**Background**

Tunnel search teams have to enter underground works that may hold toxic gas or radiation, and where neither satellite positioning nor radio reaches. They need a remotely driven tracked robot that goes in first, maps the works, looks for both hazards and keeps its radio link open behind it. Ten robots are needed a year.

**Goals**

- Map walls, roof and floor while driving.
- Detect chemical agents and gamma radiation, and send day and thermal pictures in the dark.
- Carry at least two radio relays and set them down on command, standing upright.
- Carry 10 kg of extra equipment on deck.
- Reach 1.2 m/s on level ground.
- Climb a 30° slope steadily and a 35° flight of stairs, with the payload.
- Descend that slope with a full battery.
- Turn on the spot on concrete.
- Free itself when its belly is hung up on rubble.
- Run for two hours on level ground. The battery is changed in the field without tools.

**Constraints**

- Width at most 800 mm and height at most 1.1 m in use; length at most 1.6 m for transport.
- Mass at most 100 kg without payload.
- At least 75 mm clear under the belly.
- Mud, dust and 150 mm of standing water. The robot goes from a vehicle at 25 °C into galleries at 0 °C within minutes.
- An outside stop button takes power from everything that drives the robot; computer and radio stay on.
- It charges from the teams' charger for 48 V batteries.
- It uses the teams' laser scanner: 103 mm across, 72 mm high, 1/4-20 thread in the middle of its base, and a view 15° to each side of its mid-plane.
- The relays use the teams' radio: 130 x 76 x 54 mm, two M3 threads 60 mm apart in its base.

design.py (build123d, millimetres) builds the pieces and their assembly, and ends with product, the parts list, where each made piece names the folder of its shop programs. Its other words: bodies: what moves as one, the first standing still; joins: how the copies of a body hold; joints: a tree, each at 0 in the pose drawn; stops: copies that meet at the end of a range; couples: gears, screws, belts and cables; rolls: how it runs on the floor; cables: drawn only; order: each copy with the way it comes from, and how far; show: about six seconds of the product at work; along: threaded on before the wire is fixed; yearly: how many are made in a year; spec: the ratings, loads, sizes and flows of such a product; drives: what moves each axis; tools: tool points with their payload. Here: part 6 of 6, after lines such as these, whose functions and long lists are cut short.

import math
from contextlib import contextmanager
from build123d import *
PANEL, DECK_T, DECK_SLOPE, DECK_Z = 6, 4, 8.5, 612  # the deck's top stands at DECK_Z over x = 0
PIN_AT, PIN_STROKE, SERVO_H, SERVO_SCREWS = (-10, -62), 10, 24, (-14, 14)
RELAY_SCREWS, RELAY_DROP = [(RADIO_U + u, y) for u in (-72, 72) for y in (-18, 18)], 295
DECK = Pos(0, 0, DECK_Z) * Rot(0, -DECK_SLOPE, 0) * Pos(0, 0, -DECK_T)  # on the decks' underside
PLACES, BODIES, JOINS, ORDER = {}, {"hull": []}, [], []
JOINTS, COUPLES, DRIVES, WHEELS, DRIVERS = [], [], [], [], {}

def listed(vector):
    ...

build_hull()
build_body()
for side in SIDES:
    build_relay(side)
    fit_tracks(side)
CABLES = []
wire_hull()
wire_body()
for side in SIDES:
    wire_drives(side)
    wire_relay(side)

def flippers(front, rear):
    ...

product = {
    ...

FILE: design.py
    "rolls": {"along": [1, 0, 0], "wheels": WHEELS},
    "tools": [{"on": "Front deck-1", "at": listed((DECK * Pos(220, 0, DECK_T)).position), "payload_kg": 10}],
    # 48 V, 56 A peak: battery, its socket, 80 A fuse, contactor, bus block (10 mm2); from a 30 A fuse there one two-core lead (2.5 mm2, 14 A, 28 A peak) to each pod, linked through its three drivers.
    # A brake chopper lies behind the fins of each side wall, each across the bus block on a 15 A fuse. Down 30 degrees at 1 m/s the drives give back 300 W; with a full pack the two burn
    # the 150 W that the other loads leave of that, and on a long slope the computer slows the robot until the loads take it all. If both cut-outs open, the drivers trip and the brakes close.
    # The deck's charging socket reaches the pack through a 15 A fuse of its own (plus) and the bus block (minus).
    # 24 V, 5 A: converter on a 10 A fuse, to the motion board; on from there to the contactor's coil and, with the CAN pair, to the drivers' logic and brake outputs.
    # The gauge on the right wall reads the pack between that 10 A fuse (plus) and the bus block (minus).
    # 12 V, 15 A: converter on a 10 A fuse, through the dock to the power module, whose outputs the computer switches and dims: computer, radio, network switch, two lamps, four fans,
    # three lidars (through their interface boxes), two nose cameras, two detectors and, back through the dock, drive camera and media converter: 18 outputs, 152 W.
    # The network switch carries only data, on eleven ports. The two tether sockets' fibres end in the media converter, whose Ethernet goes through the dock to the switch.
    # 12 V, 1 A: the motion board's own converter, for the inertial unit and the two latch servos, each on one lead from its plug.
    # Each pod: rear driver to the rear flipper, middle driver to the track, front driver to the front flipper; each has one plug, with three leads for motor, brake and encoder.
    # CAN is one line, ended by the terminators in the two pods: left pod, board, out to the computer and back, board, right pod.
    # The stop button has two channels. One contact feeds the contactor's coil and the brakes from 24 V; the other takes the drivers' safe-torque-off inputs to 0 V, so that a short between
    # them blows the board's fuse. The board reads both, and the contactor's auxiliary contact, and enables the drives only while they agree. The main switch wakes the pack.
    # Each relay has its own battery, switch, charging socket and two antenna leads. No cable crosses a joint: every motor, brake and encoder stands in the hull.
    # Every lead between hull and body goes through the dock. A corner unit comes out with its three leads and their plug.
    # A lead is drawn as its jacket, with all its cores inside, and without the slack that lets the decks come off far enough to unplug it
    "cables": CABLES,
    "order": ORDER,
    "show": [{"move": {"roll": 400, **flippers(-35, 30)}, "seconds": 1.6},
             {"move": {"roll": 700, **flippers(-100, -20)}, "seconds": 1.6},
             {"move": flippers(-165, -50), "seconds": 1.4},
             {"move": {"right latch": PIN_STROKE}, "seconds": 0.4},
             {"move": {"right relay": RELAY_DROP}, "seconds": 0.6}],
    "spec": {"grams": 80000, "volts": 48},
}
